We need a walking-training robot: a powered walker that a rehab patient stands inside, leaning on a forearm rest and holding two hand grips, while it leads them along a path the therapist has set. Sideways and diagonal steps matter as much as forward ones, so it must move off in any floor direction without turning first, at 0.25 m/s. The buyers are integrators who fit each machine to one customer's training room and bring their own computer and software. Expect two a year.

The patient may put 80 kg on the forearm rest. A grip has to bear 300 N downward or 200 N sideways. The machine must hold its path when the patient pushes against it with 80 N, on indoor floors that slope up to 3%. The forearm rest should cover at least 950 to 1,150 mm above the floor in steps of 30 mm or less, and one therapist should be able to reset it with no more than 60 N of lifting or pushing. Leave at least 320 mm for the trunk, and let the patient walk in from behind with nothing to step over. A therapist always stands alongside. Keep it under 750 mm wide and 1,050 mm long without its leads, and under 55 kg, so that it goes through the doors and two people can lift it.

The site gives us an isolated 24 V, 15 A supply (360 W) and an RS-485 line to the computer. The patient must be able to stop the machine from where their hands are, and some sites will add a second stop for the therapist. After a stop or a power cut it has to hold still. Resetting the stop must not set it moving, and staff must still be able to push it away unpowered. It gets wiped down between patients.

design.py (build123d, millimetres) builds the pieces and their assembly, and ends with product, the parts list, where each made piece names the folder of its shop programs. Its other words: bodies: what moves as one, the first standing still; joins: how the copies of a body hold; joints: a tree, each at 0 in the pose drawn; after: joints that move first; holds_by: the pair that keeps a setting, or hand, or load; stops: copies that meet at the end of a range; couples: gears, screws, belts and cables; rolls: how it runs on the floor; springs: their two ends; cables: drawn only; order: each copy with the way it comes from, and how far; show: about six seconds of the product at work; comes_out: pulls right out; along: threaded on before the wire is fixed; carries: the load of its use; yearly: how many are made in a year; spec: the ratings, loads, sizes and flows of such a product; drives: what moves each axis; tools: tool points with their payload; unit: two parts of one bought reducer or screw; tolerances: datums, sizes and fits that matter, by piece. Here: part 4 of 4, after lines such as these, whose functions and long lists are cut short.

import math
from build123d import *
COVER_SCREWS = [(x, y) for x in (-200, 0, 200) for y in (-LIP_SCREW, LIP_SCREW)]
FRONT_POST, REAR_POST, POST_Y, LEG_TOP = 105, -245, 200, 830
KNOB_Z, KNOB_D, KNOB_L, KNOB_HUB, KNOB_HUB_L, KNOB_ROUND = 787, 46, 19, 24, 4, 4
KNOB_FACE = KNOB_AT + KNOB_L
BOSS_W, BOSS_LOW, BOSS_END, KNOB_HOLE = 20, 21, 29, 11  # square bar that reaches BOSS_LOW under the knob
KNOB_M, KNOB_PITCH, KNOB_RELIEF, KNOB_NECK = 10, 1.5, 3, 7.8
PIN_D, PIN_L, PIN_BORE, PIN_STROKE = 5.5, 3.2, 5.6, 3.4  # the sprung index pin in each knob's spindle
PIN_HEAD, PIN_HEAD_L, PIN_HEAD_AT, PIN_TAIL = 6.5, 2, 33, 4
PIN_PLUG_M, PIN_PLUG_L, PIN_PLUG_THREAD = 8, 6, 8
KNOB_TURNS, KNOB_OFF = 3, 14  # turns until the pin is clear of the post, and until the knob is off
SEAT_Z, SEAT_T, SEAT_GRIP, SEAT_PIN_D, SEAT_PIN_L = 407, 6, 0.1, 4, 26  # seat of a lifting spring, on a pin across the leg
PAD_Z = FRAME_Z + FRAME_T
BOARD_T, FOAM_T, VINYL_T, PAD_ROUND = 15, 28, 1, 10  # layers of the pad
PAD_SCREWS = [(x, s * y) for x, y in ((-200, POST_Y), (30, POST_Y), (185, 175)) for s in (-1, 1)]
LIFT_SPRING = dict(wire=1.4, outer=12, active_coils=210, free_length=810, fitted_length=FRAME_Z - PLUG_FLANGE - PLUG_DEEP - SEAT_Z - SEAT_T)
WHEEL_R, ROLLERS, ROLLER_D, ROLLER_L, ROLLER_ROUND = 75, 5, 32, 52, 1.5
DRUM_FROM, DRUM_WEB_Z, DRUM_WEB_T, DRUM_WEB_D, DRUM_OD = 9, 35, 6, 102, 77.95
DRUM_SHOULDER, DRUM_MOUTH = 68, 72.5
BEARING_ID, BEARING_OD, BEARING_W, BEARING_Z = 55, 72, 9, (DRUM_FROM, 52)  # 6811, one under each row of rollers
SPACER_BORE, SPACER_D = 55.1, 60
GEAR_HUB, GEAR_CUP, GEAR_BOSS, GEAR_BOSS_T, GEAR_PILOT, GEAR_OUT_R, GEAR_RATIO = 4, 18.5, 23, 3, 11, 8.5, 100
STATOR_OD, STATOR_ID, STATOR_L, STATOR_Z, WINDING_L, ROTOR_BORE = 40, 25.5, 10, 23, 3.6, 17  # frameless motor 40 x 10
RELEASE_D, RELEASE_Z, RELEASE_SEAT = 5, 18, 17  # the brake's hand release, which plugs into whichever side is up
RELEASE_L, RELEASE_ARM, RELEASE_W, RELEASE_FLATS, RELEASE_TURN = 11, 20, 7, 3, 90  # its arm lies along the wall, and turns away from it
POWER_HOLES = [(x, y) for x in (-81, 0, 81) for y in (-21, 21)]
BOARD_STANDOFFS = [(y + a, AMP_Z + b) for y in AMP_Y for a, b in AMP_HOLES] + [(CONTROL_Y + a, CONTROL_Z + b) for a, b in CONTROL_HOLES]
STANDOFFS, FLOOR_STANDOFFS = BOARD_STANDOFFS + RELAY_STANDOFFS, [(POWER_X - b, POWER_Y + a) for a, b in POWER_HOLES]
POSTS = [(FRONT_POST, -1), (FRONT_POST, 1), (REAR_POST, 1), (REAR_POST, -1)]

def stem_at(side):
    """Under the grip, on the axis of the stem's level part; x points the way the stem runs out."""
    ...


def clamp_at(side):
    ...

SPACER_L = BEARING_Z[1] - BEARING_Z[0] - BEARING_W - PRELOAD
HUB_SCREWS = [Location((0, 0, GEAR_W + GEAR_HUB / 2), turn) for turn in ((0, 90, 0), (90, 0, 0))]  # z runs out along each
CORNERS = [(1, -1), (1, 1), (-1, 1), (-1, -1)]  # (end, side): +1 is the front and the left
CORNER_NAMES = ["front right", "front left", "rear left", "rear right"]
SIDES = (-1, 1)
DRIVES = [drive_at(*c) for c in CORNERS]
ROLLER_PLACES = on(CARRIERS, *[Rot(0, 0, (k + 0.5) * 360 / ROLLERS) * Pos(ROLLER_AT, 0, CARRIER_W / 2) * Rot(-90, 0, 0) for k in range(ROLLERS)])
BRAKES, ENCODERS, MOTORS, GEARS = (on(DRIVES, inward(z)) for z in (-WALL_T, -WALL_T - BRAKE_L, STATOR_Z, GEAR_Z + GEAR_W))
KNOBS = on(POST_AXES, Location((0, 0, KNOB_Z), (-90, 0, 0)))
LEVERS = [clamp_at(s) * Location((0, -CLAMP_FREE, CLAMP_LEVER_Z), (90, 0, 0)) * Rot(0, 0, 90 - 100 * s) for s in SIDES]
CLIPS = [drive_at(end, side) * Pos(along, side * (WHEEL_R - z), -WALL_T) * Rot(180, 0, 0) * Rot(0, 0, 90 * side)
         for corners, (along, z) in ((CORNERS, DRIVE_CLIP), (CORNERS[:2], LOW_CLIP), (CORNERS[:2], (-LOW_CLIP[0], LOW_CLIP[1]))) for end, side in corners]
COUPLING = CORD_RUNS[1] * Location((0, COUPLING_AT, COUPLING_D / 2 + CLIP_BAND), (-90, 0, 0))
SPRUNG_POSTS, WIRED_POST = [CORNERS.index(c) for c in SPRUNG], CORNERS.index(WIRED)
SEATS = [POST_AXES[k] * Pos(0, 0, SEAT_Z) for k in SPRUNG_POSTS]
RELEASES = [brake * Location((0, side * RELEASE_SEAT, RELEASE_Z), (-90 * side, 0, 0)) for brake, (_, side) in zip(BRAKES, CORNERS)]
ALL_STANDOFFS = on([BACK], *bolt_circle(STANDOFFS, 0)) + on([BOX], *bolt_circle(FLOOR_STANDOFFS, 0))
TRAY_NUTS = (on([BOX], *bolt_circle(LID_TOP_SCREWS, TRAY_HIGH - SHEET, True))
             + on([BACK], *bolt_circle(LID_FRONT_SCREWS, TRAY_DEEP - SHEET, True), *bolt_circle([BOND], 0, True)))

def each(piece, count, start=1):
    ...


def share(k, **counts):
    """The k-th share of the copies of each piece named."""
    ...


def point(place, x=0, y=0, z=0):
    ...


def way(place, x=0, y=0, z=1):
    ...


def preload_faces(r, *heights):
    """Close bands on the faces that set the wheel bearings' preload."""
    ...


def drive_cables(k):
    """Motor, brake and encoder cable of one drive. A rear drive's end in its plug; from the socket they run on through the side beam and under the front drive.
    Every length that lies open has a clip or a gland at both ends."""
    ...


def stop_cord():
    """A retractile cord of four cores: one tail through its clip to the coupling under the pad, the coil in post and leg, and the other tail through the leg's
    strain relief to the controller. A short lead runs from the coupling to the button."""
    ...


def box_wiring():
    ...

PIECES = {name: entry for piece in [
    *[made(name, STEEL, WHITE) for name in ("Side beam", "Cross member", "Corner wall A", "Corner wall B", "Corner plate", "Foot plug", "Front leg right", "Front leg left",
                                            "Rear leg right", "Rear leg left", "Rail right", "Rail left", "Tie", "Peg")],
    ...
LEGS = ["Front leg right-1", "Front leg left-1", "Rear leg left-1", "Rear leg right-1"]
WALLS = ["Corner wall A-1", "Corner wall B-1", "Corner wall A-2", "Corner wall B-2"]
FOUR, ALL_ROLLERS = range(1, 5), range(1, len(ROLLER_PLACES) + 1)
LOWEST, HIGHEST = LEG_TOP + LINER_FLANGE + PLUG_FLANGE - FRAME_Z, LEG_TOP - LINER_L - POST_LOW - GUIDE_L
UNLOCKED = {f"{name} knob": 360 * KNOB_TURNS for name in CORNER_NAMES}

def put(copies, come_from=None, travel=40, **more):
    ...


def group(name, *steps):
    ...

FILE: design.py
def drive_steps(k):
    """One drive with its wheel is built on the bench, then slid into its corner."""
    drive, n, name = DRIVES[k], k + 1, CORNER_NAMES[k]
    out, back, side = way(drive), way(drive, z=-1), way(drive, 1, 0, 0)
    bearing = lambda kind, j: [f"{kind} bearing inner ring-{2 * k + j}", f"{kind} bearing outer ring-{2 * k + j}"]
    steps = []
    for row, (label, bushes, outside) in enumerate((("inner", "Carrier bush", back), ("outer", "Cap bush", out))):
        rollers = range((2 * k + row) * ROLLERS + 1, (2 * k + row + 1) * ROLLERS + 1)
        steps += [group(f"roller {r}", put(f"Roller sleeve-{r}"), put(f"Roller-{r}", way(ROLLER_PLACES[r - 1]), 60)) for r in rollers]
        steps.append(group(f"{name} {label} row", put(f"Carrier-{2 * k + row + 1}"), put(each(bushes, ROLLERS, k * ROLLERS + 1), outside), *[step for r in rollers for step in (
            put(f"@roller {r}", way(ROLLER_PLACES[r - 1], 1, 0, 0)), put(f"Roller pin-{r}", way(ROLLER_PLACES[r - 1]), 75), put(f"Roller clip-{r}", way(ROLLER_PLACES[r - 1], 1, 0, 0), 20))]))
    return steps + [
        group(f"{name} rotor", put(f"Motor shaft-{n}"), put(f"Rotor-{n}", back, 75), put(bearing("Motor", 1), back, 50), put(bearing("Motor", 2), out, 25), put(f"Key-{n}", side, 10)),
        group(f"{name} drum", put(f"Drum-{n}"), put(bearing("Wheel", 1), back, 15), put(f"Bearing spacer-{n}", out, 60), put(bearing("Wheel", 2), out, 45), put(f"@{name} inner row", back),
              put(share(k, Carrier_screw=ROLLERS), back), put(f"@{name} outer row", out)),
        group(f"{name} shield", put(f"End shield-{n}"), put(f"Wave washer-{n}", out, 15)),
        group(f"{name} ring", put(f"Clamp ring-{n}"), put(share(k, Output_dowel=2), out, 15)),
        group(f"{name} input", put(f"Wave generator-{n}"), *[put(f"Hub screw-{2 * k + j + 1}", way(GEARS[k] * screw), 10) for j, screw in enumerate(HUB_SCREWS)]),
        # the two splines are meshed in the open, and the wave generator is turned into them last
        group(f"{name} gear", put(f"Flexspline-{n}"), put(f"@{name} ring", back, 35), put(f"Circular spline-{n}", back, 15), put(f"@{name} input", back, 15)),
        # the hub's screws are drawn tight through the spindle's side hole; the shaft, still without its brake, is turned to see that the cup runs true
        group(f"{name} drive", put(f"Spindle-{n}"), put(f"Spindle dowel-{n}", back, 15), put(f"Shaft seal-{n}", back, 45), put(share(k, Stator=1, Windings=1, Hall_board=1), back),
              put(f"@{name} rotor", back, 60), put(f"@{name} shield", back, 50), put(share(k, Shield_screw=3), back, 20), put(f"@{name} gear", out), put(share(k, Spline_screw=6), out),
              put(f"@{name} drum", out, 75), put(f"Bearing nut-{n}", out), put(f"Hub cap-{n}", out, 15), put(share(k, Cap_screw=ROLLERS), out, 45),
              put(share(k, Output_screw=6), out, 25), put(f"Cap disc-{n}", out, 10), put(share(k, Brake_body=1, Brake_plate=1, Brake_disc=1, Brake_switch=1), back),
              put(share(k, Encoder_case=1, Encoder_disc=1), back, 20), put(f"Encoder screw-{n}", side, 25), put(f"Drive guard-{n}", back, 45), put(share(k, Brake_screw=3), back, 50)),
        put(f"@{name} drive", out, 130),
        put(share(k, Spindle_screw=4), back, 200),
        put(f"Brake lever-{n}", way(RELEASES[k]), 100),
    ]


X, Y, Z, MINUS_X, MINUS_Y, MINUS_Z = (1, 0, 0), (0, 1, 0), (0, 0, 1), (-1, 0, 0), (0, -1, 0), (0, 0, -1)
OUTWARD = [(0, s, 0) for _, s in POSTS]
POST_TOPS = ["Post plug-1", "Post stud-1", "Post plug-2", "Post plug-3"]
POST_BUSHES = {WIRED_POST + 1: [put("Stud bush-1", Z), put("Post bush-1", MINUS_Z, 15)]}
ORDER = [
    # the base and the tube frame are welded in jigs, coated, and bolted together; self-clinching nuts and standoffs go in before welding and coating,
    # and the frame's tubes are all laid in the jig before any is welded
    put("Cross member-1"), put(each("Cross member nut", 4), MINUS_X, 10), put(WALLS[0], MINUS_Y), put(WALLS[1], Y), put(each("Side beam", 2), MINUS_X), put(WALLS[2:], MINUS_X), put(each("Corner plate", 4), Z),
    *[group(f"{name} leg", put(LEGS[k]), put(f"Foot plug-{k + 1}", MINUS_Z), put(f"Knob boss-{k + 1}", OUTWARD[k])) for k, name in enumerate(CORNER_NAMES)],
    group("right side", put("Rail right-1"), put("@front right leg", Y), put("@rear right leg", Y), put("Tie-1", MINUS_Y)),
    group("left side", put("Rail left-1"), put("@front left leg", MINUS_Y), put("@rear left leg", MINUS_Y), put("Tie-2", Y), put("Peg-1", MINUS_Y)),
    group("tube frame", put("@right side"), put("@left side", path=[[0, 100, 0], [-800, 0, 0]])),
    put("@tube frame", Z), put(each("Foot screw", 4), MINUS_Z),
    put(each("Rail plug", 4), MINUS_X, 15), put([f"Tie plug-{k}" for k in (1, 3, 5)], MINUS_X, 15), put([f"Tie plug-{k}" for k in (2, 4, 6)], X, 15),
    *[step for k in range(4) for step in drive_steps(k)],
    # electrics
    *[step for n, s in enumerate(SIDES, 1) for step in (
        put([f"Beam gland-{n}", f"Drive socket-{n}"], (0, -s, 0), 15), put([f"Port nut-{n}", f"Drive socket nut-{n}"], (0, s, 0), 15), put(f"Drive plug-{n}", (0, -s, 0), 15))],
    put(each("Cross gland", 2), MINUS_X, 15), put(each("Port nut", 2, 3), X, 15), put("Cord grommet-1", X, 10),
    *[step for n, clip in enumerate(CLIPS, 1) for step in (put(f"Cable clip-{n}", way(clip), 20), put(f"Clip screw-{n}", way(clip), 20))],
    group("box", put("Box tray-1"), put("Box end right-1", MINUS_Y), put("Box end left-1", Y), put(each("Standoff", len(STANDOFFS)), MINUS_X, 15),
          put([*each("Standoff", len(FLOOR_STANDOFFS), len(STANDOFFS) + 1), *each("Resistor nut", 2)], MINUS_Z, 15),
          put(each("Tray nut", 3), MINUS_Z, 10), put(each("Tray nut", 3, 4), path=[[-40, 0, 0], [0, 0, 170]]), put("Tray nut-7", MINUS_X, 10)),
    put("@box", X), put(each("Box grommet", 2), X, 10), put(each("Tray screw", 4), X, 15), put("Bond terminal-1", X, 15), put("Bond screw-1", X, 15),
    put("Braking resistor-1", Z, 170), put(each("Resistor screw", 2), Z, 170),
    put([*each("Amplifier board", 4), "Controller board-1"], path=[[30, 0, 0], [0, 0, 150]]), put(each("Board screw", len(BOARD_STANDOFFS)), X, 15),
    put("Power board-1", Z, 170), put(each("Board screw", len(POWER_HOLES), len(BOARD_STANDOFFS) + 1), Z, 170), put(each("Contactor", 2), X, 90), put(each("Contactor screw", 4), X, 60),
    put("Supply gland-1", X, 15), put("Supply gland nut-1", MINUS_X, 10), put(["Data gland-1", "Fuse holder-1"], MINUS_Y, 50), put("Data gland nut-1", Y, 15), put("Fuse holder nut-1", Y, 45),
    put(["Main switch-1", "Main switch rocker-1"], MINUS_Y, 30), put(["Cord gland-1", "Reset button-1"], Y), put(["Cord gland nut-1", "Reset button nut-1"], MINUS_Y, 35),
    group("lid", put("Box cover-1"), put(each("Terminal nut", 2), MINUS_Z, 10), put("Pendant terminals-1", Z, 15), put(each("Terminal screw", 2), Z, 15)),
    put("@lid", Z, 45), put(each("Box cover screw", 3), Z, 15), put(each("Box cover screw", 3, 4), X, 15),
    *[step for k, s in enumerate(SIDES) for step in (put(f"Beam cover-{k + 1}", (0, s, 0), 15), put(share(k, Cover_screw=len(COVER_SCREWS)), (0, s, 0), 15))],
    # posts and forearm rest
    *[step for n, k in enumerate(SPRUNG_POSTS, 1) for step in (
        put(f"Seat pin-{n}", OUTWARD[k], 30), group(f"seat {n}", put(f"Spring seat-{n}"), put(f"Spring rod-{n}", Z, 15)), put(f"@seat {n}", Z, 440), put(f"Lift spring-{n}", Z, 440))],
    # each post is locked at its middle setting as soon as its knob is in. A lift spring stands slack until its post is in the leg.
    # The stop button's cord is drawn through leg and post before its ends are made up; the frame and the stud's nut pass over its plug.
    *[step for k in FOUR for step in (
        group(f"post {k}", put(f"Sliding post-{k}"), put(POST_TOPS[k - 1], Z, 25), put(f"Liner-{k}", MINUS_Z, 280), put(f"Guide-{k}", MINUS_Z, 60), *POST_BUSHES.get(k, [])),
        put(f"@post {k}", Z, 420), put(f"Liner screw-{k}", OUTWARD[k - 1], 25),
        group(f"knob {k}", put(f"Knob spindle-{k}"), *[put(f"{piece}-{k}", OUTWARD[k - 1], 50) for piece in ("Knob", "Index pin", "Pin spring", "Pin plug")]), put(f"@knob {k}", OUTWARD[k - 1], 35))],
    put("Rest frame-1", Z), put([*each("Post screw", 3), "Stud nut-1"], Z, 25), put(each("Grip clamp", 2), MINUS_Z), put(each("Clamp screw", 4), Z, 20),
    group("stop", put("Stop housing-1"), put(["Stop button-1", "Stop button head-1"], Z, 15), put("Stop button nut-1", MINUS_Z, 50), put("Stop button contacts-1", MINUS_Z, 45)),
    put("@stop", Z), put(each("Housing screw", 3), MINUS_Z, 20),
    group("coupling", put("Cord socket-1"), put("Socket clip-1", way(COUPLING), 25), put("Cord plug-1", way(COUPLING, z=-1), 15)),
    put("@coupling", Z), put("Cord clip-1", Z), put(each("Cord clip screw", 2), Z, 20),
    group("pad", put("Pad board-1"), put(each("Pad insert", len(PAD_SCREWS)), MINUS_Z, 15), put("Pad foam-1", Z), put("Pad cover-1", Z, 60)),
    put("@pad", Z), put(each("Pad screw", len(PAD_SCREWS)), MINUS_Z, 20),
    *[step for k, s in enumerate(SIDES) for step in (
        group(f"handle {k + 1}", put(f"Grip stem-{k + 1}"), put(f"Grip-{k + 1}", Z, 100)), put(f"@handle {k + 1}", way(stem_at(s), 1, 0, 0), 60),
        put(f"Stem plug-{k + 1}", way(stem_at(s), -1, 0, 0), 15), put(f"Stem pin-{k + 1}", way(clamp_at(s), 0, -1, 0)), put(share(k, Lever_stud=1, Lever=1), way(LEVERS[k]), 30))],
]

product = {
    "name": "Omnidirectional walking-training robot",
    "yearly": 2,
    "pieces": PIECES,
    "bodies": {
        "base": ["Cross member-1"],
        "rest": share(0, Rest_frame=1, Pad_board=1, Pad_foam=1, Pad_cover=1, Pad_insert=6, Pad_screw=6, Sliding_post=4, Guide=4, Post_plug=3, Post_screw=3, Post_stud=1, Stud_nut=1, Stud_bush=1,
                      Post_bush=1, Grip_clamp=2, Clamp_screw=4, Lever_stud=2, Lever=2, Grip_stem=2, Grip=2, Stem_plug=2, Stem_pin=2, Stop_housing=1, Housing_screw=3, Stop_button=1,
                      Stop_button_head=1, Stop_button_nut=1, Stop_button_contacts=1, Cord_socket=1, Cord_plug=1, Cord_clip=1, Socket_clip=1, Cord_clip_screw=2),
        **{f"{name} release": share(k, Brake_lever=1) for k, name in enumerate(CORNER_NAMES)},
        **{f"{name} knob": share(k, Knob=1, Knob_spindle=1, Pin_spring=1, Pin_plug=1) for k, name in enumerate(CORNER_NAMES)},
        **{f"{name} pin": share(k, Index_pin=1) for k, name in enumerate(CORNER_NAMES)},
        **{f"{name} wheel": share(k, Drum=1, Wheel_bearing_outer_ring=2, Carrier=2, Carrier_bush=ROLLERS, Cap_bush=ROLLERS, Carrier_screw=ROLLERS, Roller_pin=2 * ROLLERS, Roller_clip=2 * ROLLERS,
                                  Hub_cap=1, Cap_disc=1, Cap_screw=ROLLERS, Flexspline=1, Clamp_ring=1, Output_dowel=2, Output_screw=6) for k, name in enumerate(CORNER_NAMES)},
        **{f"{name} rotor": share(k, Motor_shaft=1, Rotor=1, Motor_bearing_inner_ring=2, Key=1, Wave_generator=1, Hub_screw=2, Brake_disc=1, Encoder_disc=1, Encoder_screw=1)
           for k, name in enumerate(CORNER_NAMES)},
        **{f"roller {r}": [f"Roller-{r}", f"Roller sleeve-{r}"] for r in ALL_ROLLERS},
    },
    # The screws of the drives, wheels, feet, posts, knobs and liners, the stud's nut and the bearing nuts go in with thread lock; gears, seal lips, roller sleeves and springs are greased.
    # The guards' slots are sealed round the cables with silicone.
    "joins": [
        # MIG welds of the base, TIG welds of the tubes and the box
        *[[a, b, "weld"] for k, (_, s) in enumerate(CORNERS) for a, b in (
            (WALLS[k], f"Corner plate-{k + 1}"), (WALLS[k], f"Side beam-{SIDES.index(s) + 1}"), (f"Corner plate-{k + 1}", f"Side beam-{SIDES.index(s) + 1}"),
            (LEGS[k], f"Foot plug-{k + 1}"), (LEGS[k], f"Knob boss-{k + 1}"), (LEGS[k], f"Tie-{SIDES.index(s) + 1}"), (LEGS[k], "Rail right-1" if s < 0 else "Rail left-1"),
            (f"Sliding post-{k + 1}", POST_TOPS[k]))],
        *[[a, b, "weld"] for a, b in ((WALLS[0], "Cross member-1"), (WALLS[1], "Cross member-1"), ("Corner plate-1", "Cross member-1"), ("Corner plate-2", "Cross member-1"),
                                      (LEGS[0], "Rail left-1"), (LEGS[1], "Rail right-1"), ("Rail right-1", "Rail left-1"), (LEGS[2], "Peg-1"), ("Box tray-1", "Box end right-1"), ("Box tray-1", "Box end left-1"))],
        *[[a, b, "press"] for k in FOUR for a, b in ((f"Liner-{k}", LEGS[k - 1]), (f"Knob-{k}", f"Knob spindle-{k}"), (f"Shaft seal-{k}", f"Spindle-{k}"),
                                                     (f"Spindle dowel-{k}", f"Spindle-{k}"), (f"Rail plug-{k}", "Rail right-1" if k < 3 else "Rail left-1"))],
        *[[f"{a}-{k}", f"{b}-{(k + 1) // 2}", "press"] for k in range(1, 9) for a, b in (("Wheel bearing outer ring", "Drum"), ("Motor bearing inner ring", "Motor shaft"))],
        *[[f"Tie plug-{k + 1}", ("Tie-1", "Tie-2", "Peg-1")[k // 2], "press"] for k in range(6)],
        *[[copy, f"Carrier-{2 * k + row}", "press"] for k in range(4) for row, piece in ((1, "Carrier bush"), (2, "Cap bush")) for copy in each(piece, ROLLERS, k * ROLLERS + 1)],
        *[[f"Output dowel-{k}", f"{piece}-{(k + 1) // 2}", "press"] for k in range(1, 9) for piece in ("Clamp ring", "Flexspline")],
        *[[f"{a}-{k}", f"{b}-{k}", "press"] for k in (1, 2) for a, b in (("Stem pin", "Grip clamp"), ("Spring rod", "Spring seat"))],
        *[[f"Seat pin-{n}", LEGS[k], "press"] for n, k in enumerate(SPRUNG_POSTS, 1)], ["Stud bush-1", "Post stud-1", "press"], ["Post bush-1", f"Sliding post-{WIRED_POST + 1}", "press"],
        *[[copy, sheet, "press"] for piece, count, sheet in (("Standoff", len(ALL_STANDOFFS), "Box tray-1"), ("Tray nut", len(TRAY_NUTS), "Box tray-1"), ("Terminal nut", 2, "Box cover-1"),
                                                             ("Resistor nut", 2, "Box tray-1"), ("Cross member nut", 4, "Cross member-1")) for copy in each(piece, count)],  # self-clinching
        *[[f"{a}-{k}", f"Grip stem-{k}", how] for k in (1, 2) for a, how in (("Grip", "press"), ("Stem plug", "press"), ("Grip clamp", "clamp"))],
        *[[f"{a}-{k}", f"{b}-{k}", "glue"] for k in FOUR for a, b in (("Stator", "Spindle"), ("Rotor", "Motor shaft"), ("Guide", "Sliding post"), ("Cap disc", "Hub cap"))],
        ["Pad foam-1", "Pad board-1", "glue"], ["Pad cover-1", "Pad board-1", "glue"], ["Main switch-1", "Box end right-1", "snap"],
        ["Cord grommet-1", LEGS[WIRED_POST], "snap"], *[[copy, "Box tray-1", "snap"] for copy in each("Box grommet", 2)], ["Socket clip-1", "Cord socket-1", "clamp"],
        *[[f"Roller-{r}", f"Roller sleeve-{r}", "overmould"] for r in ALL_ROLLERS],
    ],
    "joints": [
        *[{"name": f"{name} {part}", "type": "hinge", "on": "base", "moves": f"{name} {part}", "at": point(DRIVES[k], z=z), "axis": way(DRIVES[k])}
          for k, name in enumerate(CORNER_NAMES) for part, z in (("wheel", DRUM_WEB_Z + DRUM_WEB_T / 2), ("rotor", STATOR_Z))],
        *[{"name": f"{name} knob", "type": "screw", "on": "base", "moves": f"{name} knob", "at": point(KNOBS[k], z=BOSS_END), "axis": way(KNOBS[k]), "pitch": KNOB_PITCH,
           "range": [0, 360 * KNOB_OFF], "comes_out": True} for k, name in enumerate(CORNER_NAMES)],
        *[{"name": f"{name} pin", "type": "slide", "on": f"{name} knob", "moves": f"{name} pin", "at": point(KNOBS[k], z=BOSS_END), "axis": way(KNOBS[k]), "range": [0, PIN_STROKE]}
          for k, name in enumerate(CORNER_NAMES)],
        *[{"name": f"{name} release", "type": "hinge", "on": "base", "moves": f"{name} release", "at": point(RELEASES[k], z=RELEASE_D), "axis": way(RELEASES[k], z=CORNERS[k][1]),
           "range": [0, RELEASE_TURN], "holds_by": [f"Brake lever-{k + 1}", f"Brake body-{k + 1}"]} for k, name in enumerate(CORNER_NAMES)],
        {"name": "height", "type": "slide", "on": "base", "moves": "rest", "at": [FRONT_POST, -POST_Y, KNOB_Z], "axis": [0, 0, 1], "range": [LOWEST, HIGHEST], "after": UNLOCKED,
         "holds_by": ["Index pin-1", "Sliding post-1"]},  # all four pins hold it, and only at the index holes, from -150 to 150
        *[{"name": f"roller {r}", "type": "hinge", "on": f"{CORNER_NAMES[(r - 1) // (2 * ROLLERS)]} wheel", "moves": f"roller {r}", "at": point(ROLLER_PLACES[r - 1]), "axis": way(ROLLER_PLACES[r - 1])}
          for r in ALL_ROLLERS],
    ],
    "stops": [{"joint": "height", "at": LOWEST, "between": ["Post plug-1", "Liner-1"]}, {"joint": "height", "at": HIGHEST, "between": ["Guide-1", "Liner-1"]},
              *[{"joint": f"{name} pin", "at": at, "between": [f"Index pin-{n}", f"{piece}-{n}"]} for n, name in enumerate(CORNER_NAMES, 1) for at, piece in ((0, "Knob spindle"), (PIN_STROKE, "Pin plug"))]],
    "springs": [*[{"copy": f"Lift spring-{n}", "from": ["base", point(seat, z=SEAT_T)], "to": ["rest", point(seat, z=SEAT_T + LIFT_SPRING["fitted_length"])]} for n, seat in enumerate(SEATS, 1)],
                *[{"copy": f"Pin spring-{k + 1}", "from": [f"{name} knob", point(KNOBS[k], z=KNOB_FACE - PIN_PLUG_L)], "to": [f"{name} pin", point(KNOBS[k], z=PIN_HEAD_AT + PIN_HEAD_L)]}
                  for k, name in enumerate(CORNER_NAMES)]],
    "couples": [{"follows": f"{name} rotor", "drive": f"{name} wheel", "ratio": -GEAR_RATIO, "between": [f"Wave generator-{k + 1}", f"Flexspline-{k + 1}"], "unit": True}
                for k, name in enumerate(CORNER_NAMES)],
    # 0.11 N m at 2.7 A, less 0.008 for the seal and the sealed bearings, through 100 to 1 at 70% gives 7.1 N m, and 14.8 at the amplifier's 5.4 A; 192 degrees a second is 0.25 m/s at the rim
    # The brake holds 25 N m at the wheel: more than the motor gives, and less than the gear's 28 or the 35 that its six M4 screws hold without their dowels.
    "drives": [{"joint": f"{name} wheel", "by": [f"Stator-{k + 1}", f"Rotor-{k + 1}"], "rated": 7, "peak": 14, "speed": 192, "brake": True} for k, name in enumerate(CORNER_NAMES)],
    "rolls": {"along": [1, 0, 0], "wheels": [[f"{name} wheel", *share(k, Roller=2 * ROLLERS)] for k, name in enumerate(CORNER_NAMES)]},
    "tools": [{"on": "Pad board-1", "at": [0, 0, PAD_Z + BOARD_T + FOAM_T], "payload_kg": 80}],
    "carries": [{"on": ["Pad board-1"], "newtons": 800}],
    # 24 V, 15 A from an isolated outside supply: supply cable, fuse, main switch, power board; 2.5 mm2 cores, one to a pole. There is no mains in the machine.
    # 24 V, 0.3 A from the power board (2 A fuse) to the controller; a third core tells it the state of the braking resistor's branch.
    # 24 V drive rail, 7 A at rated torque and held to 13 A by the controller: one pole of each contactor, a charging resistor that a relay bridges once the rail is up,
    #   then a 7 A fuse and a cable of 3 x 0.75 mm2 for each amplifier. Above 27 V the power board pulses the braking resistor across it, behind a slow 2 A fuse
    #   that holds it to 16 W; a stop from full speed gives it 6 J at most.
    # 24 V brake rail, 1.2 A: 2 A fuse, a second pole of each contactor, the third core to each amplifier. The motors can't feed it.
    # Each amplifier (four quadrants, 5 A, 15 A peak) drives one motor (2.7 A, limited to 5.4; phases and Hall sensors in the 4 mm yellow cable) and its brake
    #   (0.3 A; a 3.5 mm cable, with two more cores for the hand release's switch), and passes that switch, its encoder (3.5 mm cable) and its ready signal to the
    #   controller by the grey cable. Each cable ends in the keyed plug of its board's socket; these plugs are left undrawn
    # 5 V, 40 mA from each amplifier: its Hall sensors and encoder.
    # 5 V, 0.5 A from the controller's converter, and 3.3 V from that: the microcontroller, the pull-ups and the RS-485 line to the computer.
    # Stop circuit, 24 V through a 375 mA fuse and the four hand releases' switches, then two channels of 75 mA: a contactor's own third pole, one contact of the
    #   stop button (white cord), one of a pendant (green terminals; linked as drawn), its coil. One channel breaks the plus side and the other the minus side, and their
    #   cores alternate round the cord, so a crushed cord blows the fuse. Either channel cuts both rails, and stays open once the button is released. Only a fresh push
    #   of the reset button pulls the contactors in, and only if both mirror contacts have closed and every hand release is home. The controller reads both coils
    #   and the mirror contacts, and waits for a new start command.
    "cables": [*[c for k in range(4) for c in drive_cables(k)], *stop_cord(), *box_wiring()],
    "tolerances": {"Drum": {"features": preload_faces((DRUM_SHOULDER + BEARING_OD) / 4, BEARING_Z[0] + BEARING_W, BEARING_Z[1])},
                   "Bearing spacer": {"features": preload_faces((SPACER_BORE + SPACER_D) / 4, SPACER_L)},
                   "together": [["Hub cap", "Clamp ring"]]},  # through the flexspline between them
    "order": ORDER,
    "show": [{"move": {"roll": 400}, "seconds": 2}, {"move": {"roll": 0}, "seconds": 2}, {"move": UNLOCKED, "seconds": 0.6}, {"move": {"height": 150}, "seconds": 1},
             {"move": {"height": -50}, "seconds": 1}, {"move": dict.fromkeys(UNLOCKED, 0), "seconds": 0.6}],
    "spec": {"grams": 46000, "volts": 24, "watts": 360, "loads": [{"on": "Grip-1", "newtons": 300, "way": [0, 0, -1]}, {"on": "Grip-2", "newtons": 200, "way": [0, 1, 0]}]},
}
